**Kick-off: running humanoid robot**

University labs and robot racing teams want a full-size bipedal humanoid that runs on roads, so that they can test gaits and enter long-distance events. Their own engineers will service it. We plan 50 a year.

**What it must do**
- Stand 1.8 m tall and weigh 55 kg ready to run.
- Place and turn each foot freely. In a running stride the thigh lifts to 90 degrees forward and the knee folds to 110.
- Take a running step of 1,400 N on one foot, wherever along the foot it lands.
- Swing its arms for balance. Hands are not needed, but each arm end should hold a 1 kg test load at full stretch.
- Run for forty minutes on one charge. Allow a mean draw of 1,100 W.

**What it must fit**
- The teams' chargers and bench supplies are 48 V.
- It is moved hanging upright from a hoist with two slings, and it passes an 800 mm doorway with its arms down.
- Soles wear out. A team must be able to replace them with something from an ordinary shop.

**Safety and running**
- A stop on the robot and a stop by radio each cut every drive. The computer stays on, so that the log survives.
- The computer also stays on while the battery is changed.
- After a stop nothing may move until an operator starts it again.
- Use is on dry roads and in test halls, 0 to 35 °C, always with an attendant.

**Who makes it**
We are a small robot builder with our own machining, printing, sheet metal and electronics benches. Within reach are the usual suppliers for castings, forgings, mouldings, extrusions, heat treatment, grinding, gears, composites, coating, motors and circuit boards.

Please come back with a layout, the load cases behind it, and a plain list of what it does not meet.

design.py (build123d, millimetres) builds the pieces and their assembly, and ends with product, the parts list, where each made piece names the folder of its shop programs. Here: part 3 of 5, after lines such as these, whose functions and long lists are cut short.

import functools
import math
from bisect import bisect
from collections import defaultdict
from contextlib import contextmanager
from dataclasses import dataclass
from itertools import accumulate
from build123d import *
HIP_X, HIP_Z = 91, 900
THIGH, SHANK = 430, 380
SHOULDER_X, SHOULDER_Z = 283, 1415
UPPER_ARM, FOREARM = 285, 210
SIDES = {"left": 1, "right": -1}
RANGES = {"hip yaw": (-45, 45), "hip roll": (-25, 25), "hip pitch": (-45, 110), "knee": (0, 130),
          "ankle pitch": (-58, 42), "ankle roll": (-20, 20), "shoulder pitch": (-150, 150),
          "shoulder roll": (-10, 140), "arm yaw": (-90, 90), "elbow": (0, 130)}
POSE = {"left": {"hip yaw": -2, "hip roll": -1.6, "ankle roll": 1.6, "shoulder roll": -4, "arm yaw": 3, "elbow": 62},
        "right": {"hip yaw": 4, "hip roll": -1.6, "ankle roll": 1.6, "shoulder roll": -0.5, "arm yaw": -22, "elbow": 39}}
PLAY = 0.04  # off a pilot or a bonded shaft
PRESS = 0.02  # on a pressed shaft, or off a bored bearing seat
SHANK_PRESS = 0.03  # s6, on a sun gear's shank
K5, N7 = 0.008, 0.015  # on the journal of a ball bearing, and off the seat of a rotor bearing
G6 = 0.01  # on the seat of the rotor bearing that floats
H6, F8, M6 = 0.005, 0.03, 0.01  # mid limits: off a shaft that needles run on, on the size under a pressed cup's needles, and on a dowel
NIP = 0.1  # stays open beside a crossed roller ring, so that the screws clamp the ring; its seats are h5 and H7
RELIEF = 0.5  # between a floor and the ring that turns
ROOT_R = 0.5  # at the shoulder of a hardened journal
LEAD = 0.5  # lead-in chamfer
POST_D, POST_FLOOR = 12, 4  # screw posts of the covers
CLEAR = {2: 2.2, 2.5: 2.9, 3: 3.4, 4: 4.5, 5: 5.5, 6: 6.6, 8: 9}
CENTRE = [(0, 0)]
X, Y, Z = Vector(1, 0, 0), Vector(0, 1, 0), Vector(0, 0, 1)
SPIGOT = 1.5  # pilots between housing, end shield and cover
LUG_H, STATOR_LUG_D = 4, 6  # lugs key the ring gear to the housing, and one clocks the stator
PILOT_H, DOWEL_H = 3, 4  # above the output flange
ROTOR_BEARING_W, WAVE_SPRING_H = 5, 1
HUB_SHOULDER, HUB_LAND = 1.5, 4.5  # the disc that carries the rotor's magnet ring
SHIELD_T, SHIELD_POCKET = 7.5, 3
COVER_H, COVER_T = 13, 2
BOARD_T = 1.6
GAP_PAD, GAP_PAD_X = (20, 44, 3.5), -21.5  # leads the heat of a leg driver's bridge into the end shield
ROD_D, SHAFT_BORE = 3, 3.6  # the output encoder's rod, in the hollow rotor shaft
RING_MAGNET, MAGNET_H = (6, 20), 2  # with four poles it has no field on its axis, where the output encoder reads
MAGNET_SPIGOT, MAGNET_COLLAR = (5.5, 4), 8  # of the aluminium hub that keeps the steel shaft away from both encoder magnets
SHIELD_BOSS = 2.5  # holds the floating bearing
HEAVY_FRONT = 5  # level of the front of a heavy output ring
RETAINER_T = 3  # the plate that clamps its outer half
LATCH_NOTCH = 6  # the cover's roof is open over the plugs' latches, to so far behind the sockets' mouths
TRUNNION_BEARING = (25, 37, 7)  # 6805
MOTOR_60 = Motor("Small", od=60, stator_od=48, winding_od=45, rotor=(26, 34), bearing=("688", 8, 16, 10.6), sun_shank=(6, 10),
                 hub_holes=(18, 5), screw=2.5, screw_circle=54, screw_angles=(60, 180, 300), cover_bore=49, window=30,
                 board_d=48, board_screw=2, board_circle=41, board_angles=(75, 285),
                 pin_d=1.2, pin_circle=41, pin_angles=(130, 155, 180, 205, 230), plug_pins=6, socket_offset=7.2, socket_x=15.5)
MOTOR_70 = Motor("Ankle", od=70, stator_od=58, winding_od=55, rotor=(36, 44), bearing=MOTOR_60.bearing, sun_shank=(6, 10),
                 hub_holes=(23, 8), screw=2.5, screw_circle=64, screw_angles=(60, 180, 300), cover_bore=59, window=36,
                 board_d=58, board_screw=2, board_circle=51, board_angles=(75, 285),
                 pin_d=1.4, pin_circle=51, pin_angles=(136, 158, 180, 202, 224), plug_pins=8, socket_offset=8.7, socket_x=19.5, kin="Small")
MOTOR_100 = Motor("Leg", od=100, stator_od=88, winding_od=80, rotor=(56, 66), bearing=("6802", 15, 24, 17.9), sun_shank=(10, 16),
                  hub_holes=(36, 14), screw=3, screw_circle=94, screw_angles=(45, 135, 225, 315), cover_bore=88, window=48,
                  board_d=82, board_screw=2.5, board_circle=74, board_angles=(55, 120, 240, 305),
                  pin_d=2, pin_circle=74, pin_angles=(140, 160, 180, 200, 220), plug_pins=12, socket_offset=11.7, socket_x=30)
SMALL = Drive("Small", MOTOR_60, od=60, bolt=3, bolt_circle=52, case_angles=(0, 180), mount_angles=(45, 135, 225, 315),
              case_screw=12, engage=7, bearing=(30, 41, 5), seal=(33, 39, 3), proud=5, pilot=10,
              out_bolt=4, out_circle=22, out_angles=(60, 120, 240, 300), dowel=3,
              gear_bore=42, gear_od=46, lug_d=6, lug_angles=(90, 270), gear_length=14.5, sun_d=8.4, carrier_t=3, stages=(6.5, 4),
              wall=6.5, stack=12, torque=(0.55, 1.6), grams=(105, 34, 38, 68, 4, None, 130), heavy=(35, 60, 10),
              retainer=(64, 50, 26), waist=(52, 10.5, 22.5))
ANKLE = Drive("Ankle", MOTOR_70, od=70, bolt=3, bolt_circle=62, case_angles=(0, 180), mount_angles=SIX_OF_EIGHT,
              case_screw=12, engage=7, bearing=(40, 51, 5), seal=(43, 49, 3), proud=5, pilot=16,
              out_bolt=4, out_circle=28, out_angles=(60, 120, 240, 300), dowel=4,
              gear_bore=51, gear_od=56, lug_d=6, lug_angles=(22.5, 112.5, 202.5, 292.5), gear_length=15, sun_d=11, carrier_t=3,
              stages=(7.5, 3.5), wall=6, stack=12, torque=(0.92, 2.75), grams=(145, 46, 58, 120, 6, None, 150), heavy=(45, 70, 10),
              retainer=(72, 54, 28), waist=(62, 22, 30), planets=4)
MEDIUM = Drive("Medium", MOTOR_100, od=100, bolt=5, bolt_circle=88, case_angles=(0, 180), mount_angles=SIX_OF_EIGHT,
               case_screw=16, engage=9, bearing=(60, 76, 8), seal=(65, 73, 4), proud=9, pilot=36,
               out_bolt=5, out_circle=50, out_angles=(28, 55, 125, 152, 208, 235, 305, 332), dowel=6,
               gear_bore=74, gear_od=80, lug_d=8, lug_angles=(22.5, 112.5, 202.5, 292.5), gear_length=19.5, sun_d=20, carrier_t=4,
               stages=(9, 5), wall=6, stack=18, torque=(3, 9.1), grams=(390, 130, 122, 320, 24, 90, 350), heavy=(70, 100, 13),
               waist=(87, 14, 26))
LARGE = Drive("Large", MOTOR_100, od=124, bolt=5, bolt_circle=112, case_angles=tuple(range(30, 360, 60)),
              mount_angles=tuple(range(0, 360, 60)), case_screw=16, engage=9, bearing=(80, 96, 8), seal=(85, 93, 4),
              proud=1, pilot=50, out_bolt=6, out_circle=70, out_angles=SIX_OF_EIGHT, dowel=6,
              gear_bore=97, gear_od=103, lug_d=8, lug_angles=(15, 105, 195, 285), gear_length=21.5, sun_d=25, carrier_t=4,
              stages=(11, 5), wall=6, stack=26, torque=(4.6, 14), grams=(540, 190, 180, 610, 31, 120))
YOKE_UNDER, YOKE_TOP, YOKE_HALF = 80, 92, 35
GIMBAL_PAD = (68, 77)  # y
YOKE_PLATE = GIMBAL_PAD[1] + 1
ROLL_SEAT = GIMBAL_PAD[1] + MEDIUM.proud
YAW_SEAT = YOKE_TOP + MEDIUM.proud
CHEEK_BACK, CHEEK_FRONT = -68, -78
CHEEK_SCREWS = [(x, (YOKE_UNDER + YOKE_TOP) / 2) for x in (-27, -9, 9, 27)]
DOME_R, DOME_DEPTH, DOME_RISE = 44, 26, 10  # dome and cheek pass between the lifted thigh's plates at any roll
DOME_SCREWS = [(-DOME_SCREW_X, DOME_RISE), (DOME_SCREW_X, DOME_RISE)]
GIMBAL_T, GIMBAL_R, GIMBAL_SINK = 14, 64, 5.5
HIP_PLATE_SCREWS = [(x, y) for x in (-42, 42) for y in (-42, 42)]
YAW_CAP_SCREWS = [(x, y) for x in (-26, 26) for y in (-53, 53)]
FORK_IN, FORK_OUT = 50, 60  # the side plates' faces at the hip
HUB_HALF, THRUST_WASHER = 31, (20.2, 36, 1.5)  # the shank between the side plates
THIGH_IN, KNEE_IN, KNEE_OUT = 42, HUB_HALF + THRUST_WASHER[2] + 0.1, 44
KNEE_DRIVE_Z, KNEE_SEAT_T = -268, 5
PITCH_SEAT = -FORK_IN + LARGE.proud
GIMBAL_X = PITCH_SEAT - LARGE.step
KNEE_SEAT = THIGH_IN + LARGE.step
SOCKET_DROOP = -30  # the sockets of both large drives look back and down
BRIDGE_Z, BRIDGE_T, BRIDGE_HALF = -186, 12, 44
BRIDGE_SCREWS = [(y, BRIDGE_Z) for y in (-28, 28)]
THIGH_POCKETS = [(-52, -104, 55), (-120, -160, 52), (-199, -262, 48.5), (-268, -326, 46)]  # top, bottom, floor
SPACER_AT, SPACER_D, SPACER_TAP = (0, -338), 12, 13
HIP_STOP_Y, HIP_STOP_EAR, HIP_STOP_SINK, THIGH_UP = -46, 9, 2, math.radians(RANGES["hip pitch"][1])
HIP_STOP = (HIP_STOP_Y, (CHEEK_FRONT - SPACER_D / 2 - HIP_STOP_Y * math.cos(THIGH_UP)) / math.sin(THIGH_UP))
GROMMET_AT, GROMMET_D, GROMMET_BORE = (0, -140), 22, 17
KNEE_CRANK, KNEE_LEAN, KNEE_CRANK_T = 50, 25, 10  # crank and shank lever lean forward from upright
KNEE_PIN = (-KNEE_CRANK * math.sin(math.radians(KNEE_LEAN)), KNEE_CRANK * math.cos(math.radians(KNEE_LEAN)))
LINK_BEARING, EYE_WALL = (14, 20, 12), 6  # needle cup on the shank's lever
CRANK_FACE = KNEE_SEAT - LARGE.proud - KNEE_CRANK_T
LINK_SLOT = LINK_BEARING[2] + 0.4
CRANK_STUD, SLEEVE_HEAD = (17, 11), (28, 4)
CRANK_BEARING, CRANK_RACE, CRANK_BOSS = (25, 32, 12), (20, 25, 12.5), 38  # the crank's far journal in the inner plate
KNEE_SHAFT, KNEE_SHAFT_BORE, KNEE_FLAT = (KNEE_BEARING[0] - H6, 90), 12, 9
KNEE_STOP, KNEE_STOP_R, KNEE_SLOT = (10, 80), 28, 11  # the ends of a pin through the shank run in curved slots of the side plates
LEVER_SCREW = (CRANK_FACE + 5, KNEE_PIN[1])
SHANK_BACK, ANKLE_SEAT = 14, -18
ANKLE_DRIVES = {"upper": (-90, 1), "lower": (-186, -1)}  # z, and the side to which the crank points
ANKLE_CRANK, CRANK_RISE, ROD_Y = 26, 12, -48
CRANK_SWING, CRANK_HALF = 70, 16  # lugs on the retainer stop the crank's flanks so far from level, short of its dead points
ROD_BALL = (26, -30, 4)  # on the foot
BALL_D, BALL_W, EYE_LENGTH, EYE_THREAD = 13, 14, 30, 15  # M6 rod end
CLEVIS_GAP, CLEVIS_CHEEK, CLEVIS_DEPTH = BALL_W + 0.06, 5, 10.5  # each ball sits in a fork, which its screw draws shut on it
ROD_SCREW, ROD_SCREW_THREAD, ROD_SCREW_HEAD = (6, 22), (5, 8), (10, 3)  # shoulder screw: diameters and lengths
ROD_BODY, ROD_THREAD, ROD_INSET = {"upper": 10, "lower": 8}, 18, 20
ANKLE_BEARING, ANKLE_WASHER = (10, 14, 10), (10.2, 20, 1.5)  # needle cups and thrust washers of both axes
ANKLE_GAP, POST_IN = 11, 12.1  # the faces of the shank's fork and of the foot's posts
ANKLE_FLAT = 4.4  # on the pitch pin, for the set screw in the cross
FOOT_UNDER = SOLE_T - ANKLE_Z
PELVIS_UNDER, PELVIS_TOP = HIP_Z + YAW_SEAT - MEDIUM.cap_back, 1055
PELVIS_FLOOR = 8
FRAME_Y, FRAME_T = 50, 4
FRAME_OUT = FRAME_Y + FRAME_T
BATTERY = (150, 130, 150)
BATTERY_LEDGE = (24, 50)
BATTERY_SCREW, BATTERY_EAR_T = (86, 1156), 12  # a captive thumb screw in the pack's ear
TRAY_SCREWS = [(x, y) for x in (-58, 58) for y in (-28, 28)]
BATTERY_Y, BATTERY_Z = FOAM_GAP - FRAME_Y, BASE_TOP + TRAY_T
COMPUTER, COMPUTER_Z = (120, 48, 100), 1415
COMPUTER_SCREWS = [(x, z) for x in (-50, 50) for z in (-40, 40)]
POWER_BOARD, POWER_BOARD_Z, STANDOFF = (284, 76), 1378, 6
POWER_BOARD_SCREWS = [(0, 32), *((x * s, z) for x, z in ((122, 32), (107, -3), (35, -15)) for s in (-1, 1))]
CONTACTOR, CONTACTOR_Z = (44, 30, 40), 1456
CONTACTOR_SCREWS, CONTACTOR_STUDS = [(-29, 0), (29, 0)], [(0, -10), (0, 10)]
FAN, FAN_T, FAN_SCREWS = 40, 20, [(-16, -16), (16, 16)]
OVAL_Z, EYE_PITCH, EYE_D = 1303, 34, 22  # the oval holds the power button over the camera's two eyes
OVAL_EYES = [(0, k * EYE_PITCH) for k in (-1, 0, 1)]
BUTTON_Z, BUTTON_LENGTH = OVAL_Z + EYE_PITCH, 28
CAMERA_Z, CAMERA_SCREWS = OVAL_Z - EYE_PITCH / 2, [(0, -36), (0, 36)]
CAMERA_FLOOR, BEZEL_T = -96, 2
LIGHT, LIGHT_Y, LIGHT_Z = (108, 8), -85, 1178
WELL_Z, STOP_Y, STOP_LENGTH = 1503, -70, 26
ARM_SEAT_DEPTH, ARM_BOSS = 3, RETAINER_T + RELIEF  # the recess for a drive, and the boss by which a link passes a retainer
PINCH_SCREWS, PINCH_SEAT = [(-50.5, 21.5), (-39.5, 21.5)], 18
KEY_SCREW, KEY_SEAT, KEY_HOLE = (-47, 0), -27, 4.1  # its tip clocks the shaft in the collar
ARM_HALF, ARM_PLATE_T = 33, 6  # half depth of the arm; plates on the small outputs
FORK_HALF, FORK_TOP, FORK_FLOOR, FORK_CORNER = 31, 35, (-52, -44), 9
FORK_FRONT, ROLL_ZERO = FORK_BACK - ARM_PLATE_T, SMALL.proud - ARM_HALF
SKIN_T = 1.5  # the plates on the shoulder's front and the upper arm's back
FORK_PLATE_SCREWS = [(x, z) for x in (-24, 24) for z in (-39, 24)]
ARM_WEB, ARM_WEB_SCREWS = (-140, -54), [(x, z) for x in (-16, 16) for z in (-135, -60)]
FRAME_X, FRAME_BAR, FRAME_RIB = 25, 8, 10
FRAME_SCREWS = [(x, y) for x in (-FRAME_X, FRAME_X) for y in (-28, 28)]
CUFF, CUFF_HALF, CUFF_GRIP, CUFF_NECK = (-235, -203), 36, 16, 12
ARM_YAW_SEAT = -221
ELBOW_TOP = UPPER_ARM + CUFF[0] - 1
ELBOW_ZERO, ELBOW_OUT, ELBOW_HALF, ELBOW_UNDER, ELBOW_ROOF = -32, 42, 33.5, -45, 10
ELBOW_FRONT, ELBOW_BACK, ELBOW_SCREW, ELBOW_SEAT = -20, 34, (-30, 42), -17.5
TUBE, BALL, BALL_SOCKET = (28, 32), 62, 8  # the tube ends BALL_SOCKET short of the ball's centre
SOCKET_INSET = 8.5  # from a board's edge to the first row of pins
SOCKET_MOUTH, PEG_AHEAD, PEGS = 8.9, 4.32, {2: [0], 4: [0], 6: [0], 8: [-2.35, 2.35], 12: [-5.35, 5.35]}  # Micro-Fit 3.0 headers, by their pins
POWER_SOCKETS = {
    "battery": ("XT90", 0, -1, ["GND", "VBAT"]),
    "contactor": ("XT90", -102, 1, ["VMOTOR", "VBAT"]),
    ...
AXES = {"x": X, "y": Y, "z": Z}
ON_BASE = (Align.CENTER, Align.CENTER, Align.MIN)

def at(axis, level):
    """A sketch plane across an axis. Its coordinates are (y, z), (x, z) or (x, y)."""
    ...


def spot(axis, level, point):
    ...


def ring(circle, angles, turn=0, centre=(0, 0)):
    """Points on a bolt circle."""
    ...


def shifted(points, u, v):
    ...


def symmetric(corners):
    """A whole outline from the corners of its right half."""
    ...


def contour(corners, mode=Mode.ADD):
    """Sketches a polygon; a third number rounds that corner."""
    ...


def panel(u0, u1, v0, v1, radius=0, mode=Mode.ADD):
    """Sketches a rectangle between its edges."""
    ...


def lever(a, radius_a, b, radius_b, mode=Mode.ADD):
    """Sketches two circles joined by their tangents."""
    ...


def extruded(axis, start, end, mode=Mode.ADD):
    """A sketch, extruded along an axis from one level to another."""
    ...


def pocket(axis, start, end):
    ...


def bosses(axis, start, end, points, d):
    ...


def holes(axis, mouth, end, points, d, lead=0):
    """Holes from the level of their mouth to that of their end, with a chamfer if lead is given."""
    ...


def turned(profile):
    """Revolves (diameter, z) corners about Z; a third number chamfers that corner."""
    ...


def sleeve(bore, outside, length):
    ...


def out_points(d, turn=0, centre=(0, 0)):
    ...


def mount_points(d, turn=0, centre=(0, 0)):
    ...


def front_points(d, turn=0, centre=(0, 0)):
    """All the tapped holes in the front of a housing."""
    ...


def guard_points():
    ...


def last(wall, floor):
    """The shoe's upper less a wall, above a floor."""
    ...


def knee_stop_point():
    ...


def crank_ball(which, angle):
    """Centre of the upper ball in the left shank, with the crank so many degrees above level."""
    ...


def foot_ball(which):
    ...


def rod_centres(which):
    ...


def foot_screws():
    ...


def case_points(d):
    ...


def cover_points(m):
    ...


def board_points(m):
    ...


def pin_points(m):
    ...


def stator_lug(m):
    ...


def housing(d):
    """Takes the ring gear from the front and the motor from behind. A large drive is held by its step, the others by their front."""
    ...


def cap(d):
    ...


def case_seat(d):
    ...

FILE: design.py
def output_piece(d, front, rim):
    """What sits on the carrier's dowels: a pilot, a face at front, and the corners of its rim back to the carrier."""
    bore = d.pilot - 8 if d.pilot > 20 else 0
    with BuildPart() as part:
        turned([(bore, d.proud + PILOT_H), (d.pilot - PLAY, d.proud + PILOT_H, LEAD), (d.pilot - PLAY, front), *rim, (bore, rim[-1][1])])
        holes("z", d.proud, d.carrier_face, out_points(d), CLEAR[d.out_bolt])
        holes("z", d.proud, d.carrier_face, ring(d.out_circle, (0, 180)), d.dowel)
    return part.part


def flange(d):
    spigot = d.bearing[0] - PLAY
    return output_piece(d, d.proud, [(d.seal[0], d.proud, 0.3), (d.seal[0], -d.seal[2], 0.3), (spigot, -d.seal[2]), (spigot, d.carrier_face + NIP, 0.3)])


def hub(d):
    """Carries the heavy ring, which the link clamps against its collar, and centres the carrier."""
    collar, back = d.bearing[1] - 1, d.bearing_back + 0.3
    return output_piece(d, d.proud - NIP, [(d.heavy[0], d.proud - NIP, LEAD), (d.heavy[0], d.heavy_back), (collar, d.heavy_back), (collar, back, 0.3),
                                           (d.bearing[0] + PLAY, back, 0.3), (d.bearing[0] + PLAY, d.carrier_face)])

def shank_end(d):
    """The level to which the sun gear's shank reaches into the rotor shaft."""
    return d.wall_back - d.motor.sun_shank[1]


def rotor_shaft(d):
    """The sun gear's shank is pressed in behind the front bearing, under which the bore is relieved."""
    m, shank = d.motor, d.motor.sun_shank[0]
    journal, shoulder, disc = m.bearing[1] + K5, m.bearing[1] + 2.4, m.rotor[0] - PLAY
    socket, floor = MAGNET_SPIGOT[0], d.rear_bearing + MAGNET_SPIGOT[1] + RELIEF
    front, back, rear = d.stack_front + HUB_SHOULDER, d.stack_front - HUB_LAND, d.rear_bearing + ROTOR_BEARING_W
    with BuildPart() as part:
        turned([(shank + 0.2, d.sun_back), (journal, d.sun_back, 0.2), (journal, d.wall_back), (shoulder, d.wall_back), (shoulder, front),
                (disc + 3, front), (disc + 3, d.stack_front), (disc, d.stack_front), (disc, back, LEAD), (shoulder, back), (shoulder, rear),
                (journal, rear), (journal, d.rear_bearing, 0.2), (socket, d.rear_bearing), (socket, floor),
                (SHAFT_BORE, floor), (SHAFT_BORE, shank_end(d) - 1.5), (shank - 0.2, shank_end(d) - 1.5),
                (shank - 0.2, shank_end(d) - RELIEF), (shank, shank_end(d) - RELIEF), (shank, d.wall_back), (shank + 0.2, d.wall_back)])
        holes("z", front, back, ring(m.hub_holes[0], range(0, 360, 60)), m.hub_holes[1])
    return part.part


def make_magnet_hub():
    """z = 0 is the rotor shaft's rear end. The ring magnet sits on it, and the output encoder's magnet turns inside it."""
    spigot, stub, end = MAGNET_SPIGOT[0] - PLAY, RING_MAGNET[0] - PLAY, -SHIELD_BOSS - MAGNET_H
    with BuildPart() as part:
        turned([(SHAFT_BORE, MAGNET_SPIGOT[1]), (spigot, MAGNET_SPIGOT[1], 0.3), (spigot, 0), (MAGNET_COLLAR, 0), (MAGNET_COLLAR, -SHIELD_BOSS),
                (stub, -SHIELD_BOSS), (stub, end, 0.3), (SHAFT_BORE, end)])
    return part.part


def end_shield(m):
    """z = 0 is the back of the housing. Its bearing floats on a wave spring; its pocket leaves the bosses on which the board sits."""
    seat, floor, top = m.bearing[2] + G6, SHIELD_POCKET - SHIELD_T, SPIGOT + SHIELD_BOSS
    room, shoulder, magnet_room = m.board_d + 1, top - ROTOR_BEARING_W - WAVE_SPRING_H, RING_MAGNET[1] + 2
    lip = [(m.cover_bore - PLAY, -SHIELD_T), (m.cover_bore - PLAY, -SHIELD_T - SPIGOT, 0.3), (room, -SHIELD_T - SPIGOT),
           (room, -SHIELD_T)] if m.cover_bore > room else []
    with BuildPart() as part:
        turned([(seat, top, 0.3), (m.bearing[2] + 6, top, 0.3), (m.bearing[2] + 6, SPIGOT), (m.stator_od - PLAY, SPIGOT, 0.3), (m.stator_od - PLAY, 0),
                (m.od - PLAY, 0, 0.3), (m.od - PLAY, -SHIELD_T, 0.3), *lip, (magnet_room, -SHIELD_T), (magnet_room, shoulder - 1),
                (m.bearing[2] - 4, shoulder - 1), (m.bearing[2] - 4, shoulder), (seat, shoulder)])
        with pocket("z", floor, -SHIELD_T) as sketch:
            Circle(room / 2)
            with Locations(*board_points(m)):
                Circle((room - m.board_circle) / 2 + 0.5, mode=Mode.SUBTRACT)
            fillet([v for v in sketch.vertices() if abs(v.Y) > 1 and math.hypot(v.X, v.Y) > room / 2 - 0.01], 4.5)
        holes("z", -SHIELD_T, 0, cover_points(m), CLEAR[m.screw])
        holes("z", -SHIELD_T, SPIGOT, board_points(m), m.board_screw)
        holes("z", floor, SPIGOT, pin_points(m), CLEAR[m.screw])
    return part.part


def rear_cover(m, trunnion=False):
    """z = 0 is its rim. The trunnion carries the far side of the thigh."""
    face = PITCH_SEAT - LARGE.shield_back - FORK_IN
    bore, width = TRUNNION_BEARING[0] + K5, TRUNNION_BEARING[2]
    back = [(bore + 3, -COVER_H), (bore + 3, face), (bore, face), (bore, face - width, LEAD), (0, face - width)] if trunnion else [(0, -COVER_H)]
    with BuildPart() as part:
        turned([(0, COVER_T - COVER_H), (m.cover_bore, COVER_T - COVER_H), (m.cover_bore, 0), (m.od - PLAY, 0, 0.3),
                (m.od - PLAY, -COVER_H, 0.3), *back])
        holes("z", 0, -COVER_H, cover_points(m), CLEAR[m.screw])
        with pocket("z", 0, -COVER_H):
            panel(m.socket_x + SOCKET_MOUTH - LATCH_NOTCH, m.od, -m.window / 2, m.window / 2)
    return part.part


def driver_board(m):
    with BuildPart() as part:
        Cylinder(m.board_d / 2, BOARD_T, align=ON_BASE)
        holes("z", 0, BOARD_T, board_points(m), m.board_screw + 0.2)
        holes("z", 0, BOARD_T, pin_points(m), m.pin_d + 0.2)
        holes("z", 0, BOARD_T, [(m.socket_x + PEG_AHEAD, way * m.socket_offset + peg) for way in (-1, 1) for peg in PEGS[m.plug_pins]], 3)
    return part.part


def encoder_rod(d):
    return sleeve(0, ROD_D, d.rod_length)


def make_small_housing():
    return housing(SMALL)


def make_ankle_housing():
    return housing(ANKLE)


def make_medium_housing():
    return housing(MEDIUM)


def make_large_housing():
    return housing(LARGE)


def make_medium_cap():
    return cap(MEDIUM)


def make_large_cap():
    return cap(LARGE)


def make_medium_flange():
    return flange(MEDIUM)


def make_large_flange():
    return flange(LARGE)


def make_small_hub():
    return hub(SMALL)


def make_ankle_hub():
    return hub(ANKLE)


def make_medium_hub():
    return hub(MEDIUM)


def make_small_rotor_shaft():
    return rotor_shaft(SMALL)


def make_ankle_rotor_shaft():
    return rotor_shaft(ANKLE)


def make_medium_rotor_shaft():
    return rotor_shaft(MEDIUM)


def make_large_rotor_shaft():
    return rotor_shaft(LARGE)


def make_small_encoder_rod():
    return encoder_rod(SMALL)


def make_medium_encoder_rod():
    return encoder_rod(MEDIUM)


def make_large_encoder_rod():
    return encoder_rod(LARGE)


def make_small_end_shield():
    return end_shield(MOTOR_60)


def make_ankle_end_shield():
    return end_shield(MOTOR_70)


def make_leg_end_shield():
    return end_shield(MOTOR_100)


def make_small_rear_cover():
    return rear_cover(MOTOR_60)


def make_ankle_rear_cover():
    return rear_cover(MOTOR_70)


def make_leg_rear_cover():
    return rear_cover(MOTOR_100)


def make_small_driver_board():
    return driver_board(MOTOR_60)


def make_ankle_driver_board():
    return driver_board(MOTOR_70)


def make_leg_driver_board():
    return driver_board(MOTOR_100)


def make_trunnion_cover():
    return rear_cover(MOTOR_100, trunnion=True)


# ================================================================ Drive units: bought parts
def stator(d):
    """Stack, end windings, and five pins that are soldered into the driver board."""
    m = d.motor
    bore, front, back = m.rotor[1] + 1, d.stack_front, d.stack_back
    with BuildPart() as part:
        turned([(bore, front), (bore + 1, front + 3), (m.winding_od, front + 3, 1), (m.winding_od, front), (m.stator_od - PLAY, front),
                (m.stator_od - PLAY, back), (m.winding_od, back), (m.winding_od, back - 3, 1), (bore + 1, back - 3), (bore, back)])
        bosses("z", back, back + LUG_H, stator_lug(m), STATOR_LUG_D - 0.1)
        bosses("z", back, d.shield_back - BOARD_T - 1, pin_points(m), m.pin_d)
    return part.part


def ring_gear(d):
    lip, spigot = sum(d.bearing[:2]) / 2 + 2, d.bearing[1] - PLAY
    with BuildPart() as part:
        bosses("z", d.cap_back, d.cap_back - LUG_H + 0.2, ring(d.gear_od, d.lug_angles), d.lug_d - 0.1)
        holes("z", d.cap_back, d.gear_back, CENTRE, d.gear_od - 1)
        turned([(lip, d.bearing_back), (spigot, d.bearing_back), (spigot, d.cap_back), (d.gear_od - PLAY, d.cap_back),
                (d.gear_od - PLAY, d.gear_back, LEAD), (d.gear_bore, d.gear_back), (d.gear_bore, d.cap_back - 1.5), (lip, d.cap_back - 1.5)])
    return part.part


def carrier(d):
    """Output hub with its dowels, and both stages of planets as pitch cylinders."""
    second = d.bearing_back - d.carrier_t
    first = d.sun_back + d.stages[1]
    planets, planet_d = ring((d.gear_bore + d.sun_d) / 2, range(0, 360, 360 // d.planets)), (d.gear_bore - d.sun_d) / 2 - 0.2
    with BuildPart() as part:
        turned([(0, d.carrier_face), (d.bearing[0], d.carrier_face), (d.bearing[0], d.bearing_back), (d.seal[0], d.bearing_back),
                (d.seal[0], second), (0, second)])
        bosses("z", d.carrier_face, d.proud + DOWEL_H, ring(d.out_circle, (0, 180)), d.dowel)
        bosses("z", d.carrier_face, d.proud, ring(d.out_circle, (0, 180)), d.dowel + PRESS)
        bosses("z", second, d.sun_back, planets, planet_d)
        bosses("z", second - d.stages[0], first + 0.3, CENTRE, d.gear_bore - 8)
        bosses("z", second - 0.5, first + 0.3, CENTRE, d.sun_d)
        holes("z", d.sun_back, d.carrier_face - 1, CENTRE, ROD_D + PLAY)
        holes("z", d.carrier_face, second, out_points(d), d.out_bolt)
    return part.part


def sun_gear(d):
    """A hollow pinion with a ground shank."""
    shank, tip = d.motor.sun_shank[0] + SHANK_PRESS, d.sun_back + d.stages[1]
    with BuildPart() as part:
        turned([(SHAFT_BORE, tip), (d.sun_d, tip), (d.sun_d, d.sun_back), (shank, d.sun_back), (shank, shank_end(d), LEAD), (SHAFT_BORE, shank_end(d))])
    return part.part


def wave_spring(m):
    """Drawn as the ring that it fills when it is pressed"""
    return sleeve(m.bearing[2] - 4, m.bearing[2] - 0.3, WAVE_SPRING_H)


def race(bore, outside, width, outer, parting=None):
    """One ring of a rolling bearing."""
    track, back, middle = (parting or (bore + outside) / 2) + 0.1 * outer, outside if outer else bore, width / 2
    with BuildPart() as part:
        turned([(back, 0), (track, 0), (track, middle - 0.6), (track - 1.2, middle), (track, middle + 0.6), (track, width), (back, width)])
    return part.part


def needle_bearing(bore, outside, width):
    """Cup and needles as one ring"""
    with BuildPart() as part:
        inside = bore + F8
        turned([(inside, 0, 0.6), (outside, 0, 0.3), (outside, width, 0.3), (inside, width, 0.6)])
    return part.part


def lip_seal(d):
    """The lip is drawn as it lies on the flange"""
    bore, outside, width = d.seal[0], d.seal[1] + 4 * PRESS, d.seal[2]
    with BuildPart() as part:
        turned([(outside, 0), (outside, -width), (outside - 1.6, -width), (outside - 1.6, -1), (bore + 2.4, -1),
                (bore + 1.6, -width + 0.4), (bore, -width + 0.4), (bore, -width + 1.2), (bore + 1, 0)])
    return part.part


# ================================================================ Power board, and the other bought parts
def socket_ref(name):
    return f"J{list(POWER_SOCKETS).index(name) + 1}"


def make_power_board():
    with BuildPart() as part:
        with extruded("z", 0, BOARD_T):
            Rectangle(*POWER_BOARD)
        holes("z", 0, BOARD_T, POWER_BOARD_SCREWS, 3.2)
        holes("z", 0, BOARD_T, [(peg - x, edge * (POWER_BOARD[1] / 2 - SOCKET_INSET + PEG_AHEAD)) for kind, x, edge, nets in POWER_SOCKETS.values()
                                if kind == "Micro-Fit" for peg in PEGS[len(nets)]], 3)
    return part.part


SCREW_NAMES = {"ISO4762": "Cap screw", "ISO7380": "Button screw", "ISO10642": "Countersunk screw", "ISO4026": "Set screw", "TAPPING": "Tapping screw"}
BRIGHT = [("ISO7380", 4, 6), ("ISO4762", 4, 12), ("ISO7380", 4, 25), ("ISO7380", 3, 6)]  # on the elbow, the shoulder's collar, the neck and the arm's plates


def make_screw(standard, size, length):
    if standard == "ISO4762":
        head, key = {2: (3.8, 1.5), 2.5: (4.5, 2), 3: (5.5, 2.5), 4: (7, 3), 5: (8.5, 4), 6: (10, 5)}[size]
        top, rim = size, [(size, 0), (head, 0), (head, size)]
    elif standard == "ISO10642":
        top, key, rim = 0, {3: 2, 4: 2.5, 5: 3, 6: 4}[size], [(size, -0.62 * size), (2.24 * size, 0)]
    elif standard == "ISO4026":
        top, key, rim = 0, size / 2, [(size, 0)]
    elif standard == "TAPPING":
        top, key, rim = 2.4, 2, [(size, 2.3 - length), (size, 0), (5.5, 0), (5.5, 1.4), (3.6, 2.4)]
    else:
        top, key = 0.55 * size, {3: 2, 4: 2.5, 5: 3, 6: 4}[size]
        rim = [(size, 0), (1.9 * size, 0), (1.9 * size, 0.15 * size), (size, top)]
    with BuildPart() as part:
        turned([(0, -length), (0.6 if standard == "TAPPING" else size, -length), *rim, (0, top)])
        with pocket("z", top, top - 0.45 * size):
            RegularPolygon(key / 2, 6, major_radius=False)
    return part.part


def make_nut(size, flats, high):
    with BuildPart() as part:
        with extruded("z", 0, high):
            RegularPolygon(flats / 2, 6, major_radius=False)
            Circle(size / 2, mode=Mode.SUBTRACT)
    return part.part


def make_insert():
    with BuildPart() as part:
        turned([(4, 0), (5, 0), (5, -8), (4, -8)])
    return part.part


def make_dowel(d, length):
    with BuildPart() as part:
        turned([(0, 0), (d, 0, 1), (d, length, 1), (0, length)])
    return part.part


def make_ankle_washer():
    """Its steel back lies on z = 0; the chamfer clears the root of a journal."""
    bore, outside, thick = ANKLE_WASHER
    with BuildPart() as part:
        turned([(bore, 0), (outside, 0), (outside, thick), (bore, thick, ROOT_R)])
    return part.part


def make_rod_screw():
    (d, long), (size, more), (head, high) = ROD_SCREW, ROD_SCREW_THREAD, ROD_SCREW_HEAD
    with BuildPart() as part:
        turned([(0, -long - more), (size, -long - more), (size, -long), (d - G6, -long, 0.2), (d - G6, 0), (head, 0), (head, high, LEAD), (0, high)])
        with pocket("z", high, high - 2):
            RegularPolygon(1.5, 6, major_radius=False)
    return part.part


def make_rod_eye():
    """The ring's axis is X, and the shank points along +Z."""
    with BuildPart() as part:
        bosses("x", -3, 3, CENTRE, 18)
        bosses("z", 0, 14, CENTRE, 5.8)
        bosses("z", 13, EYE_LENGTH, CENTRE, 10)
        Sphere(BALL_D / 2 + 0.03, mode=Mode.SUBTRACT)
        holes("z", EYE_LENGTH, EYE_LENGTH - EYE_THREAD, CENTRE, 6)
    return part.part


def make_rod_ball():
    with BuildPart() as part:
        Sphere(BALL_D / 2)
        Cylinder(4, BALL_W)
        Cylinder(3.02, BALL_W, mode=Mode.SUBTRACT)
    return part.part


def make_battery():
    """A cased pack with a bevelled nose, a strap and an ear. Two blind grooves pass the tray's screws one way round only;
    its socket looks up from a ledge at the back."""
    (wide, deep, high), ear = BATTERY, FRAME_OUT - BATTERY_Y
    x, z = BATTERY_SCREW[0], BATTERY_SCREW[1] - BATTERY_Z
    with BuildPart() as part:
        with extruded("y", 0, deep):
            panel(-wide / 2, wide / 2, 0, high, 5)
        chamfer(part.faces().sort_by(Axis.Y)[0].edges(), 4)
        with pocket("y", 0, 85):
            for groove, _ in TRAY_SCREWS[::2]:
                panel(groove - 7, groove + 7, 0, 6)
        with pocket("y", deep, deep - BATTERY_LEDGE[0]):
            panel(-45, 45, high - BATTERY_LEDGE[1], high + 20, 6)
        with pocket("y", deep, deep - 14):
            panel(-45, 45, 12, 64, 10)
        with extruded("z", 28, 48):
            contour(symmetric([(56, deep), (44, deep + 10, 12)]))
            contour(symmetric([(52, deep), (43, deep + 8, 10)]), Mode.SUBTRACT)
        with extruded("y", ear, ear + BATTERY_EAR_T):
            lever((wide / 2 - 10, z), 8, (x, z), 8)
        holes("y", ear, deep, [(x, z)], CLEAR[4])
    return part.part


def make_thumb_screw():
    with BuildPart() as part:
        turned([(0, -BATTERY_EAR_T - FRAME_T), (4, -BATTERY_EAR_T - FRAME_T), (4, 0), (8, 0), (8, 6), (16, 6), (16, 9.5, LEAD), (0, 9.5)])
    return part.part


def make_block(size, radius=0):
    """A cased unit that lies against y = 0, toward -Y."""
    with BuildPart() as part:
        with extruded("y", -size[1], 0):
            panel(-size[0] / 2, size[0] / 2, -size[2] / 2, size[2] / 2, radius)
    return part.part


def make_computer():
    with BuildPart() as part:
        add(make_block(COMPUTER, 4))
        with pocket("y", -COMPUTER[1], -COMPUTER[1] + 10):
            with Locations((0, 18)), GridLocations(9, 1, 12, 1):
                Rectangle(5, 64)
        holes("y", 0, -8, COMPUTER_SCREWS, 4)
    return part.part


def make_eared(size, screws, screw):
    """A cased unit with two ears, 4 thick."""
    with BuildPart() as part:
        add(make_block(size, 4))
        with extruded("y", -POST_FLOOR, 0):
            lever(screws[0], 1.6 * screw, screws[1], 1.6 * screw)
        holes("y", 0, -POST_FLOOR, screws, CLEAR[screw])
    return part.part


def make_camera():
    with BuildPart() as part:
        add(make_eared((27, 32, 60), CAMERA_SCREWS, 3))
        eyes, front = shifted(OVAL_EYES[:2], 0, OVAL_Z - CAMERA_Z), CAMERA_FLOOR + FRAME_OUT - 2.5
        bosses("y", -30, front, eyes, EYE_D)
        holes("y", front, front + 1.5, eyes, 11, 1.2)
    return part.part


def make_contactor():
    """The nuts on its studs are left off"""
    with BuildPart() as part:
        add(make_eared(CONTACTOR, CONTACTOR_SCREWS, 4))
        bosses("y", -CONTACTOR[1], -CONTACTOR[1] - 8, CONTACTOR_STUDS, 5)
    return part.part


def make_fan():
    """Wheel and frame as one piece"""
    with BuildPart() as part:
        with extruded("y", -FAN_T, 0):
            RectangleRounded(FAN, FAN, 3)
            Circle(FAN / 2 - 1.5, mode=Mode.SUBTRACT)
            Circle(9)
            with PolarLocations(13.7, 7):
                Rectangle(11.5, 1.5, rotation=20)
        holes("y", 0, -FAN_T, ring(32 * math.sqrt(2), range(45, 360, 90)), CLEAR[3])
    return part.part


def make_light_bar():
    with BuildPart() as part:
        with extruded("y", -9, 0):
            SlotOverall(*LIGHT)
    return part.part


def make_stop_button():
    """The panel's face is z = 0. Head and body are one piece"""
    with BuildPart() as part:
        turned([(0, -STOP_LENGTH), (16, -STOP_LENGTH), (16, 0), (21, 0), (21, 5), (12, 5), (12, 10), (27, 10), (27, 15), (20, 18), (0, 19)])
    return part.part


def make_power_button():
    """The panel's face is z = 0. Cap and body are one piece"""
    with BuildPart() as part:
        turned([(0, -BUTTON_LENGTH), (EYE_D, -BUTTON_LENGTH), (EYE_D, 0), (25, 0), (25, 2, 1), (19, 2), (19, 0), (16, 0), (16, 2), (0, 2)])
    return part.part


def make_lifting_eye():
    with BuildPart() as part:
        turned([(0, -13), (8, -13), (8, 0), (20, 0), (20, 5, 1), (0, 5)])
        with Locations(Plane.YZ * Pos(0, 19)):
            Torus(14, 4)
    return part.part


# ================================================================ The robot: places, bodies, joints and order of assembly
class Robot:
    """Collects each copy as it is fitted."""

    def __init__(self):
        self.places, self.bodies = defaultdict(list), defaultdict(list, torso=[])
        self.joins, self.joints, self.couples, self.loops, self.drives, self.tools, self.stops = [], [], [], [], [], [], []
        self.order, self.harnesses, self.screw_kinds, self.units, self.frames, self.benches = [], [], {}, {}, {}, {}

    def copy(self, piece, link, place):
        self.places[piece].append(place)
        self.bodies[link].append(f"{piece}-{len(self.places[piece])}")
        return self.bodies[link][-1]

    def step(self, names, way=None, travel=30):
        self.order.append({"put": names} if way is None else {"put": names, "from": way, "travel": travel})
        self.benches |= dict.fromkeys(names, self.order)

    def bring_forward(self, name):
        """Moves the last step to just after the one that fits this copy."""
        steps, last = self.benches[name], self.order.pop()
        steps.insert(next(k for k, step in enumerate(steps, 1) if name in step.get("put", ())), last)

    def put(self, piece, link, place, way=None, travel=30, **joins):
        """Fits one copy, which comes from way; a keyword such as glue=copy joins it."""
        name = self.copy(piece, link, place)
        self.step([name], way, travel)
        self.joins += [[name, other, how] for how, other in joins.items()]
        return name

    def bearing(self, piece, place, way, shaft, seat, travel=30):
        """Both rings of a bearing; each goes with the body that carries it."""
        rings = [self.copy(f"{piece} inner ring", shaft, place), self.copy(f"{piece} outer ring", seat, place)]
        self.step(rings, way, travel)
        return rings

    def press(self, *pairs):
        self.joins += [[a, b, "press"] for a, b in pairs]

    def screws(self, kind, link, frame, heads, level, points, travel=None):
        """Screws of one kind (standard, size, length) whose heads bear at level and look along heads, such as "-y"."""
        # Those in drives, links and frame go in with thread locker, which also seals the output holes; it is listed as no join
        standard, size, length = kind
        piece = f"{SCREW_NAMES[standard]} {'M' * (standard != 'TAPPING')}{size}x{length}"
        self.screw_kinds[piece] = kind
        up = AXES[heads[1]] * int(heads[0] + "1")
        names = [self.copy(piece, link, frame * Location(Plane(spot(heads[1], level, p), z_dir=up))) for p in points]
        self.step(names, way_in(frame, up), travel or length + 2)
        return names

    @contextmanager
    def aside(self, group):
        """What is fitted inside this block is built on the bench, as a group."""
        outer, self.order = self.order, []
        yield
        steps, self.order = self.order, outer
        self.order.append({"group": group, "steps": steps})

    def hinge(self, name, on, moves, frame, axis, limits=None):
        self.joints.append({"name": name, "type": "hinge", "on": on, "moves": moves, "at": frame.position,
                            "axis": way_in(frame, axis), **({"range": limits} if limits else {})})

    def stop(self, joint, ends, *between):
        self.stops += [{"joint": joint, "at": end, "between": between} for end in ends]

    def axis(self, side, name, on, moves, frame, axis):
        """One of the twenty axes, given as on the left side. Returns the frame of the link that it moves."""
        axis, angle = Vector(axis.X, axis.Y * SIDES[side], axis.Z * SIDES[side]), POSE[side].get(name, 0)
        self.hinge(f"{side} {name}", on, moves, frame, axis, [limit - angle for limit in RANGES[name]])
        self.frames[moves] = frame * Location((0, 0, 0), axis, angle)
        return self.frames[moves]


def point_in(frame, point):
    return (frame * Pos(Vector(point))).position


def way_in(frame, way):
    return point_in(frame, way) - frame.position


def sided(side, vector):
    vector = Vector(vector)
    return Vector(vector.X * SIDES[side], vector.Y, vector.Z)


def seat(side, origin, z_dir, x_dir):
    """A place that is given as on the left side."""
    return Location(Plane(sided(side, origin), x_dir=sided(side, x_dir), z_dir=sided(side, z_dir)))


def turned_over(side, axis):
    """A symmetric piece serves the right side after half a turn."""
    return Location((0, 0, 0), axis, 0 if side == "left" else 180)


def drive_unit(robot, name, d, case, out, on, moves, cover=None, capped=True):
    """Builds one drive on the bench. case and out are the places of its fixed side and of its output."""
    m, size, rotor, front = d.motor, d.name, f"{name} rotor", way_in(case, Z)
    deep = d.gear_back - d.back
    with robot.aside(f"{name} drive"):
        shell = robot.put(f"{size} housing", on, case)
        first = robot.bearing(f"Bearing {m.bearing[0]}", case * Pos(Z=d.wall_back), -front, rotor, on, deep)
        winding = robot.put(f"{size} stator", on, case, -front, deep, glue=shell)
        # The rotor is bonded, checked for run-out and balanced on the bench. A mandrel through its bore guides it into the stator.
        with robot.aside(rotor):
            shaft = robot.put(f"{size} rotor shaft", rotor, case)
            magnets = robot.put(f"{size} rotor", rotor, case * Pos(Z=d.stack_back), -front, glue=shaft)
            second = robot.bearing(f"Bearing {m.bearing[0]}", case * Pos(Z=d.rear_bearing), -front, rotor, on)
        robot.step([f"@{rotor}"], -front, deep)
        robot.put(f"{m.kin or m.name} wave spring", on, case * Pos(Z=d.rear_bearing - WAVE_SPRING_H), -front)
        shield = robot.put(f"{m.name} end shield", on, case * Pos(Z=d.housing_back), -front)
        sun = robot.put(f"{size} sun gear", rotor, case, front, 50, press=shaft)  # the ram on its face, the anvil on the bare end of the rear journal
        gears = [robot.copy(f"{size} ring gear", on, case), robot.copy(f"{size} carrier", moves, out)]
        robot.step(gears, front, 50)
        robot.joins.append([gears[0], shell, "glue"])
        if capped:
            robot.bearing(f"{size} output bearing", case * Pos(Z=d.bearing_back), front, moves, on)
            lid = robot.put(f"{size} cap", on, case, front)
            robot.screws(("ISO4762", d.bolt, d.case_screw), on, case, "+z", case_seat(d), case_points(d), d.case_screw + 12)
            robot.put(f"{size} lip seal", on, case, front, press=lid)
            robot.put(f"{size} flange", moves, out, front, press=gears[1])
        stub = robot.put("Magnet hub", rotor, case * Pos(Z=d.rear_bearing), -front, glue=shaft)
        robot.put("Rotor encoder magnet", rotor, case * Pos(Z=d.magnet_front - MAGNET_H), -front, glue=stub)
        rod = robot.put(f"{m.kin or size} encoder rod", moves, out * Pos(Z=d.magnet_front), -front, d.rod_length + 10, glue=gears[1])
        robot.put("Output encoder magnet", moves, out * Pos(Z=d.magnet_front - MAGNET_H), -front, glue=rod)
        if m is MOTOR_100:
            robot.put("Gap pad", on, case * Pos(GAP_PAD_X, 0, d.shield_back + SHIELD_POCKET - GAP_PAD[2] / 2), -front, glue=shield)
        board_place = case * Pos(Z=d.shield_back) * Rot(X=180)
        board = robot.put(f"{m.name} driver board", on, board_place, -front, solder=winding)
        robot.screws(("ISO4762", m.board_screw, 6), on, case, "-z", d.shield_back - BOARD_T, board_points(m))
        back = robot.put(cover or f"{m.name} rear cover", on, case * Pos(Z=d.shield_back), -front)
        robot.screws(("ISO4762", m.screw, 25), on, case, "-z", d.back, cover_points(m))
    robot.press((first[0], shaft), (second[0], shaft), (first[1], shell))
    robot.hinge(rotor, on, rotor, case, Z)
    joint = next(j for j in robot.joints if j["moves"] == moves)
    robot.couples.append({"follows": rotor, "drive": joint["name"], "ratio": math.copysign(d.ratio, front.dot(joint["axis"])),
                          "between": [sun, gears[1]], "unit": True})
    robot.units[name] = {"motor": [winding, magnets], "board": board, "place": board_place, "cover": back, "housing": shell, "carrier": gears[1]}
    return [f"@{name} drive"]


def heavy_joint(robot, name, d, case, out, on, moves, retainer=None, travel=45):
    """Screws a capless drive behind the floor of its link, and fits hub and heavy ring before it."""
    front = way_in(case, Z)
    robot.step(drive_unit(robot, name, d, case, out, on, moves, capped=False), -front, travel)
    robot.screws(("ISO10642", d.bolt, d.bolt + 7), on, case, "+z", d.heavy_back - RELIEF, front_points(d), 25)
    robot.put(f"{d.name} hub", moves, out, front, press=robot.units[name]["carrier"])
    robot.bearing(f"{d.name} heavy bearing", case * Pos(Z=d.heavy_back), front, moves, on)
    if retainer:
        piece, place = retainer
        robot.put(piece, on, place * Pos(Z=HEAVY_FRONT), front)
        robot.screws(("ISO10642", 4, 12), on, place, "+z", HEAVY_FRONT + RETAINER_T, d.retainer_screws)


GEAR_EFFICIENCY = 0.9
# Peak torque in N m, at which the driver limits the current, and speed without load in rad/s.
# The knee has its peak from 31 to 99 degrees. Toward both ends the driver lowers it to 150, which keeps the link's pull under
# 7.2 kN; a deep squat asks 105. The ankle's levers give 182 near level, which bears a running step on the foot plate's tip;
# on the ball of the foot that step asks 119, or 50 rms against 60 rated.
RATINGS = {"hip yaw": (180, 15), "hip roll": (180, 15), "hip pitch": (300, 15), "knee": (300, 15), "ankle pitch": (182, 13),
           "ankle roll": (78, 8), "shoulder pitch": (50, 14), "shoulder roll": (50, 14), "arm yaw": (50, 14), "elbow": (50, 14)}


def rate(robot, side, name, d, unit=None, gain=1, **more):
    peak, speed = RATINGS[name]
    robot.drives.append({"joint": f"{side} {name}", "by": robot.units[f"{side} {unit or name}"]["motor"], "peak": peak, "brake": False,
                         "rated": math.floor(gain * d.torque[0] * d.ratio * GEAR_EFFICIENCY), "speed": round(math.degrees(speed)), **more})


def build_hip(robot, side, pelvis):
    """From the hip plate to the pitch drive."""
    yoke, gimbal, thigh = (f"{side} {link}" for link in ("hip yoke", "hip gimbal", "thigh"))
    yaw, roll, pitch = (robot.frames[link] for link in (yoke, gimbal, thigh))
    ahead, droop = way_in(yaw, -Y), Y.rotate(Axis.X, SOCKET_DROOP)
    robot.put("Yaw cap", "torso", pelvis)
    heavy_joint(robot, f"{side} hip yaw", MEDIUM, pelvis * seat(side, Z * YAW_SEAT, -Z, Y), yaw * seat(side, Z * YAW_SEAT, -Z, X), "torso", yoke)
    robot.put("Hip plate", "torso", pelvis, -Z)
    robot.screws(("ISO10642", 4, 12), "torso", pelvis, "+z", YAW_SEAT - MEDIUM.cap_back, YAW_CAP_SCREWS)
    robot.put("Hip yoke", yoke, yaw, -Z)
    robot.screws(("ISO7380", 5, 35), yoke, yaw, "-z", YOKE_UNDER, out_points(MEDIUM))
    robot.step(drive_unit(robot, f"{side} hip roll", MEDIUM, yaw * seat(side, Y * ROLL_SEAT, -Y, X),
                          roll * seat(side, Y * ROLL_SEAT, -Y, X), yoke, gimbal), -ahead)
    robot.screws(("ISO4762", 5, 30), yoke, yaw, "-y", YOKE_PLATE, mount_points(MEDIUM))
    ring_place = roll * turned_over(side, Y)
    ring_piece = robot.put("Hip gimbal", gimbal, ring_place, ahead, 160)
    robot.screws(("ISO4762", 5, 30), gimbal, roll, "-y", GIMBAL_PAD[0], out_points(MEDIUM))
    robot.step(drive_unit(robot, f"{side} hip pitch", LARGE, roll * seat(side, X * PITCH_SEAT, -X, droop),
                          pitch * seat(side, X * PITCH_SEAT, -X, Y), gimbal, thigh, "Trunnion cover"), way_in(ring_place, -X), 120)
    robot.screws(("ISO4762", 5, 16), gimbal, ring_place, "+x", GIMBAL_X + GIMBAL_T - GIMBAL_SINK, mount_points(LARGE, SOCKET_DROOP), 24)
    guard = roll * turned_over(side, Z)
    robot.put("Hip guard", gimbal, guard, way_in(roll, -Z))
    robot.screws(("ISO7380", 3, 8), gimbal, guard, "+x", GIMBAL_X + GIMBAL_T + 3, guard_points()[2:], 20)
    rings = robot.bearing("Bearing 6902", yaw * seat(side, Y * CHEEK_BACK, -Y, X), ahead, gimbal, yoke)
    with robot.aside(f"{side} cheek"):
        cheek = robot.put("Hip cheek", yoke, yaw)
        robot.put("Hip dome", yoke, yaw * seat(side, (0, CHEEK_FRONT, DOME_RISE), -Y, X), ahead)
        robot.screws(("TAPPING", 2.9, 19), yoke, yaw, "+y", CHEEK_BACK, DOME_SCREWS)
    robot.step([f"@{side} cheek"], ahead)
    robot.screws(("ISO4762", 5, 16), yoke, yaw, "-y", CHEEK_FRONT + 5, CHEEK_SCREWS, 24)
    robot.press((rings[0], ring_piece), (rings[1], cheek))


def crank_angle(which, ball):
    """Where the crank stands when its rod's lower ball lies at that point of the shank."""
    low, high = -80, 80
    for _ in range(40):
        mid = (low + high) / 2
        low, high = (mid, high) if (crank_ball(which, mid) - ball).length < rod_centres(which) else (low, mid)
    return mid


def build_foot(robot, side, rod_ends):
    """Cross, foot and both rods are built on the bench, and rise into the forks of shank and cranks together."""
    cross, foot = f"{side} ankle cross", f"{side} foot"
    frame = robot.frames[foot]
    with robot.aside(foot):
        robot.put("Ankle cross", cross, robot.frames[cross] * Rot(X=90))
        for piece, way in (("Toe post", -1), ("Heel post", 1)):
            face, outward = frame * seat("left", Y * way * POST_IN, Y * way, X), way_in(frame, Y * way)
            with robot.aside(f"{side} {piece.lower()}"):
                post = robot.put(piece, foot, frame)
                robot.put("Ankle needle bearing", foot, face, -outward, press=post)
                robot.put("Ankle thrust washer", foot, face * Rot(X=180), -outward, glue=post)
            robot.step([f"@{side} {piece.lower()}"], outward)
        with robot.aside(f"{side} sole"):
            plate = robot.put("Foot plate", foot, frame)
            robot.put("Foot filler", foot, frame, way_in(frame, Z), glue=plate)
        robot.step([f"@{side} sole"], way_in(frame, -Z), 80)
        robot.screws(("ISO10642", 5, 16), foot, frame, "-z", FOOT_UNDER, foot_screws())
        for which, (top, under) in rod_ends.items():
            build_ankle_rod(robot, side, which, top, under)
    robot.step([f"@{foot}"], way_in(robot.frames[f"{side} shank"], -Z))


def rod_screw(robot, link, centre, way):
    """A shoulder screw through a fork and its ball."""
    robot.put("Rod end screw", link, Location(Plane(centre + way * (BALL_W / 2 + CLEVIS_CHEEK), z_dir=way)), way, 35)


def build_ankle_rod(robot, side, which, top, under):
    shank, foot, rod = robot.frames[f"{side} shank"], robot.frames[f"{side} foot"], f"{side} {which} ankle rod"
    crank, down = f"{side} {which} ankle crank", (under - top).normalized()
    pins = way_in(shank, -Y), way_in(foot, sided(side, X * ANKLE_DRIVES[which][1]))
    inset = (rod_centres(which) - round(rod_centres(which))) / 2 + ROD_INSET
    with robot.aside(rod):
        robot.put(f"{which.capitalize()} ankle rod", rod, Location(Plane(top + down * inset, z_dir=down)))
        for centre, inward, pin, link in ((top, down, pins[0], crank), (under, -down, pins[1], f"{side} foot")):
            robot.put("Jam nut", rod, Location(Plane(centre + inward * EYE_LENGTH, z_dir=inward)), -inward)
            robot.step([robot.copy("Rod end eye", rod, Location(Plane(centre, x_dir=pin - inward * pin.dot(inward), z_dir=inward))),
                        robot.copy("Rod end ball", link, Location(Plane(centre, z_dir=pin)))], -inward)
    robot.step([f"@{rod}"], way_in(foot, Z))
    rod_screw(robot, f"{side} foot", under, pins[1])
    robot.joints.append({"name": rod, "type": "ball", "on": crank, "moves": rod, "at": top, "axis": pins[0],
                         "range": {"tilt": [-23, 23], "lean": [-23, 23], "turn": [-100, 100]}})
    robot.loops.append({"between": [rod, f"{side} foot"], "type": "ball", "at": under, "axis": pins[1]})

def build_shank(robot, side):
    """With its drives, cranks, rods and foot. Returns the shank."""
    shank = f"{side} shank"
    frame, foot = robot.frames[shank], robot.frames[f"{side} foot"]
    beam, rod_ends = robot.put(f"{side.capitalize()} shank", shank, frame), {}
    balls = {which: point_in(foot, sided(side, foot_ball(which))) for which in ANKLE_DRIVES}
    for which, (z, way) in ANKLE_DRIVES.items():
        crank, origin = f"{side} {which} ankle crank", Vector(0, ANKLE_SEAT, z)
        angle, hand = crank_angle(which, sided(side, point_in(frame.inverse(), balls[which]))), way * SIDES[side]
        ball = crank_ball(which, angle)
        out, top = frame * seat(side, origin, -Y, (ball.X, 0, ball.Z - z)), point_in(frame, sided(side, ball))
        robot.hinge(crank, shank, crank, out, Z * hand, [-CRANK_SWING - angle, CRANK_SWING - angle])
        heavy_joint(robot, f"{side} {which} ankle", ANKLE, frame * seat(side, origin, -Y, -Z * way), out, shank, crank,
                    ("Ankle retainer", frame * seat(side, origin, -Y, X * way)))
        robot.put("Ankle crank" if hand > 0 else "Mirrored ankle crank", crank, out * Pos(Z=ANKLE.proud), way_in(out, Z))
        robot.screws(("ISO10642", 4, 20), crank, out, "+z", ANKLE.proud + ARM_PLATE_T, out_points(ANKLE))
        rod_ends[which] = top, balls[which]
    for way in (-1, 1):
        face = frame * seat("left", (way * ANKLE_GAP, 0, -SHANK), X * way, Y)
        robot.put("Ankle needle bearing", shank, face, way_in(frame, X * way), press=beam)
        robot.put("Ankle thrust washer", shank, face * Rot(X=180), way_in(frame, -Z), glue=beam)
    build_foot(robot, side, rod_ends)
    cross = f"{side} ankle cross"
    robot.put("Ankle pin", cross, robot.frames[cross] * seat("left", (0, 0, 0), X, Y), way_in(frame, -X), 45)
    robot.screws(("ISO4026", 4, 16), cross, robot.frames[cross], "+y", ANKLE_FLAT + 16, CENTRE, 22)
    for which, (top, _) in rod_ends.items():
        rod_screw(robot, f"{side} {which} ankle crank", top, way_in(frame, -Y))
    return beam


def build_thigh(robot, side):
    """Closes the side plates round the hip, the knee drive and the shank."""
    thigh, shank, crank, link = (f"{side} {name}" for name in ("thigh", "shank", "knee crank", "knee link"))
    frame = robot.frames[thigh]
    outer_place = frame * turned_over(side, Z)
    inner_place, outward = outer_place * Rot(Z=180), way_in(outer_place, X)
    origin = Vector(KNEE_SEAT, 0, KNEE_DRIVE_Z)
    out = frame * seat(side, origin, -X, (0, *KNEE_PIN))
    eyes = [frame * seat(side, (CRANK_FACE - 0.2, KNEE_PIN[0], z + KNEE_PIN[1]), -X, -Z) for z in (KNEE_DRIVE_Z, -THIGH)]
    robot.hinge(crank, thigh, crank, frame * Pos(Z=KNEE_DRIVE_Z), X, RANGES["knee"])
    robot.hinge(link, crank, link, eyes[0], Z * SIDES[side], RANGES["knee"])
    robot.loops.append({"between": [link, shank], "at": eyes[1].position, "axis": outward})

    def tie_bolts(place):
        robot.screws(("ISO4762", 5, 16), thigh, place, "+x", BRIDGE_HALF + 5, BRIDGE_SCREWS, 26)
        robot.screws(("ISO7380", 5, 12), thigh, place, "+x", THIGH_IN + 3, [SPACER_AT], 20)
        robot.screws(("ISO7380", 5, 12), thigh, place, "+x", FORK_IN + HIP_STOP_SINK + 3,
                     [(HIP_STOP_Y * round(way_in(place, Y).dot(way_in(frame, Y))), HIP_STOP[1])], 20)

    def side_plate(piece, place):
        plate = robot.put(piece, thigh, place)
        robot.put("Knee needle bearing", thigh, place * seat("left", (KNEE_IN + 0.1, 0, -THIGH), X, Y), way_in(place, -X), press=plate)
        return plate

    with robot.aside(f"{side} outer thigh"):
        outer = side_plate("Outer thigh plate", outer_place)
        robot.put("Grommet", thigh, outer_place * seat("left", (THIGH_POCKETS[1][2], *GROMMET_AT), X, Y), -outward, press=outer)
        robot.step(drive_unit(robot, f"{side} knee", LARGE, frame * seat(side, origin, -X, Y.rotate(Axis.X, SOCKET_DROOP)), out, thigh, crank), -outward, 70)
        robot.screws(("ISO4762", 5, 12), thigh, outer_place, "+x", THIGH_IN + KNEE_SEAT_T, mount_points(LARGE, SOCKET_DROOP, (0, KNEE_DRIVE_Z)), 22)
        robot.put("Knee crank", crank, out * Pos(Z=LARGE.proud), -outward)
        robot.screws(("ISO10642", 6, 25), crank, out, "+z", LARGE.proud + KNEE_CRANK_T, out_points(LARGE))
        robot.put("Thigh bridge", thigh, frame, -outward, 100)
        robot.put("Thigh spacer", thigh, frame * seat(side, (0, *SPACER_AT), X, Y), -outward, 100)
        stop_bar = robot.put("Hip stop bar", thigh, frame * seat(side, (0, *HIP_STOP), X, Y), -outward, 100)
        tie_bolts(outer_place)
    hip_rings = robot.bearing("Bearing 6805", frame * seat(side, X * FORK_IN, X, Y), outward, f"{side} hip gimbal", thigh)
    robot.step([f"@{side} outer thigh"], outward, 120)
    with robot.aside(shank):
        beam = build_shank(robot, side)
        with robot.aside(link):
            bar = robot.put("Knee link", link, eyes[0])
            for piece, eye in zip(("Knee needle bearing", "Link needle bearing"), eyes):
                robot.put(piece, link, eye, -outward, press=bar)
        robot.step([f"@{link}"], way_in(frame, Z), 40)
        robot.put("Knee lever pin", shank, frame * seat(side, (-HUB_HALF, KNEE_PIN[0], KNEE_PIN[1] - THIGH), X, Y), -outward, press=beam)
        robot.screws(("ISO4026", 4, 6), shank, frame, "-y", KNEE_PIN[0] - (LINK_BEARING[0] - H6) / 2 - 6,
                     [(SIDES[side] * LEVER_SCREW[0], LEVER_SCREW[1] - THIGH)])
        stop_pin = robot.put("Knee stop pin", shank, robot.frames[shank] * seat(side, (-KNEE_STOP[1] / 2, *knee_stop_point()), X, Y), -outward, 80, press=beam)
        for way in (-1, 1):
            robot.put("Thrust washer", shank, frame * seat("left", (way * HUB_HALF, 0, -THIGH), X * way, Y), way_in(frame, X * way), glue=beam)
    robot.step([f"@{shank}"], -outward, 100)
    stud = out * Pos(KNEE_CRANK, 0, LARGE.proud + KNEE_CRANK_T)
    robot.put("Crank sleeve", crank, stud, -outward)
    robot.screws(("ISO10642", 5, 16), crank, stud, "+z", LINK_SLOT + SLEEVE_HEAD[1], CENTRE)
    journal = frame * seat(side, (-CRANK_BOSS, 0, KNEE_DRIVE_Z), -X, Y)
    robot.put("Crank inner ring", crank, journal, -outward, glue=copy_on(side, "Knee crank"))
    with robot.aside(f"{side} inner thigh"):
        inner = side_plate("Inner thigh plate", inner_place)
        robot.put("Crank needle bearing", thigh, journal * Pos(Z=RELIEF), outward, press=inner)
    robot.step([f"@{side} inner thigh"], -outward)
    robot.screws(("ISO10642", 6, 25), thigh, inner_place, "+x", FORK_OUT, out_points(LARGE))
    tie_bolts(inner_place)
    robot.put("Knee shaft", shank, frame * seat(side, -Z * THIGH, -X, Y), outward, 95)
    robot.screws(("ISO4026", 6, 8), shank, frame, "+y", KNEE_FLAT + 8, [(0, -THIGH)], 30)
    robot.press((hip_rings[1], outer), (hip_rings[0], robot.units[f"{side} hip pitch"]["cover"]))
    robot.stop(f"{side} knee", RANGES["knee"], stop_pin, outer)
    robot.stop(f"{side} hip pitch", RANGES["hip pitch"][1:], stop_bar, copy_on(side, "Hip cheek"))


def build_leg(robot, side):
    pelvis = Pos(SIDES[side] * HIP_X, 0, HIP_Z)
    frame, on = pelvis, "torso"
    for name, link, drop, axis in (("hip yaw", "hip yoke", 0, Z), ("hip roll", "hip gimbal", 0, -Y), ("hip pitch", "thigh", 0, -X),
                                   ("knee", "shank", THIGH, X), ("ankle pitch", "ankle cross", SHANK, -X), ("ankle roll", "foot", 0, -Y)):
        frame, on = robot.axis(side, name, on, f"{side} {link}", frame * Pos(Z=-drop), axis), f"{side} {link}"
    with robot.aside(f"{side} leg"):
        build_hip(robot, side, pelvis)
        build_thigh(robot, side)
    robot.step([f"@{side} leg"], -Z, 100)
    robot.screws(("ISO4762", 6, 25), "torso", pelvis, "+z", PELVIS_UNDER - HIP_Z + PELVIS_FLOOR, HIP_PLATE_SCREWS, 65)
    for name, d in (("hip yaw", MEDIUM), ("hip roll", MEDIUM), ("hip pitch", LARGE), ("knee", LARGE)):
        rate(robot, side, name, d)
    # Both ankle drives work both axes; each is named for one
    rate(robot, side, "ankle pitch", ANKLE, "upper ankle", -2 * ROD_BALL[1] / ANKLE_CRANK, **{"with": f"{side} ankle roll"})
    rate(robot, side, "ankle roll", ANKLE, "lower ankle", **{"with": f"{side} ankle pitch"})


def arm_axes(robot, side):
    frame, on = Pos(SIDES[side] * SHOULDER_X, 0, SHOULDER_Z), "torso"
    for name, link, drop, axis in (("shoulder pitch", "shoulder", 0, -X), ("shoulder roll", "upper arm", 0, -Y),
                                   ("arm yaw", "elbow block", UPPER_ARM, Z), ("elbow", "forearm", 0, -X)):
        frame, on = robot.axis(side, name, on, f"{side} {link}", frame * Pos(Z=-drop), axis), f"{side} {link}"


def build_arm(robot, side):
    shoulder, arm, elbow, forearm = links = [f"{side} {link}" for link in ("shoulder", "upper arm", "elbow block", "forearm")]
    pitch, roll, yaw, bend = (robot.frames[link] for link in links)
    output, cheek = ("ISO10642", 4, 25), SMALL.proud + ARM_BOSS + ARM_PLATE_T
    with robot.aside(f"{side} arm"):
        robot.put("Cuff cap", arm, roll)
        place = seat(side, Z * ARM_YAW_SEAT, -Z, Y)
        heavy_joint(robot, f"{side} arm yaw", SMALL, roll * place, yaw * Pos(Z=UPPER_ARM) * place, arm, elbow)
        robot.put("Arm cuff", arm, roll, way_in(roll, -Z))
        robot.step([robot.copy("Upper arm frame", arm, roll * Rot(Z=turn) * Pos(X=FRAME_X)) for turn in (0, 180)], way_in(roll, Z), 50)
        robot.screws(("ISO4762", 4, 25), arm, roll, "-z", CUFF[1] - CUFF_GRIP, FRAME_SCREWS, 45)
        robot.put("Shoulder fork", arm, roll, way_in(roll, Z))
        robot.screws(("ISO7380", 4, 16), arm, roll, "+z", FORK_FLOOR[1], FRAME_SCREWS)
        robot.put(f"{side.capitalize()} elbow block", elbow, yaw, way_in(yaw, -Z))
        robot.screws(("ISO4762", 4, 35), elbow, yaw, "-z", ELBOW_TOP - ELBOW_ROOF, out_points(SMALL, 90), 125)
        robot.screws(BRIGHT[0], elbow, yaw, "-y", ELBOW_SEAT, [(SIDES[side] * ELBOW_SCREW[0], ELBOW_SCREW[1])])
        place, outward = seat(side, X * ELBOW_ZERO, -X, Y), way_in(yaw, sided(side, X))
        heavy_joint(robot, f"{side} elbow", SMALL, yaw * place, bend * place, elbow, forearm, ("Shoulder retainer", yaw * place), 90)
        bracket = robot.put("Forearm bracket", forearm, bend * turned_over(side, Z), -outward, 70)
        robot.screws(output, forearm, bend * place, "+z", cheek, out_points(SMALL))
        tube = robot.put("Forearm tube", forearm, bend * Pos(Z=BALL_SOCKET - FOREARM), way_in(bend, -Z), glue=bracket)
        ball = robot.put("Ball end", forearm, bend * Pos(Z=-FOREARM), way_in(bend, -Z), glue=tube)
        place = seat(side, Y * ROLL_ZERO, -Y, -X)
        with robot.aside(shoulder):
            robot.put("Shoulder bracket", shoulder, pitch * turned_over(side, Y))
            heavy_joint(robot, f"{side} shoulder roll", SMALL, pitch * place, roll * place, shoulder, arm, ("Shoulder retainer", pitch * place), 70)
        robot.step([f"@{shoulder}"], Y, 80)
        robot.screws(output, arm, roll * place, "+z", cheek, out_points(SMALL))
        robot.put("Shoulder cover", arm, roll * Location(at("y", FORK_FRONT)), -Y)
        robot.screws(BRIGHT[3], arm, roll, "-y", FORK_FRONT - SKIN_T, FORK_PLATE_SCREWS)
        robot.put("Upper arm web", arm, roll * Location(at("y", ARM_HALF + SKIN_T)), Y)
        robot.screws(BRIGHT[3], arm, roll, "+y", ARM_HALF + SKIN_T, ARM_WEB_SCREWS)
    robot.step([f"@{side} arm"], sided(side, X))
    robot.screws(BRIGHT[1], shoulder, pitch * turned_over(side, Y), "-y", KEY_SEAT, [KEY_SCREW], 20)
    robot.screws(("ISO4762", 5, 35), shoulder, pitch * turned_over(side, Y), "+z", PINCH_SEAT, PINCH_SCREWS, 42)
    robot.joins.append([copy_on(side, "Shoulder bracket"), copy_on(side, "Shoulder shaft"), "clamp"])
    robot.tools.append({"on": ball, "at": point_in(bend, -Z * FOREARM), "payload_kg": 1})
    for name in ("shoulder pitch", "shoulder roll", "arm yaw", "elbow"):
        rate(robot, side, name, SMALL)
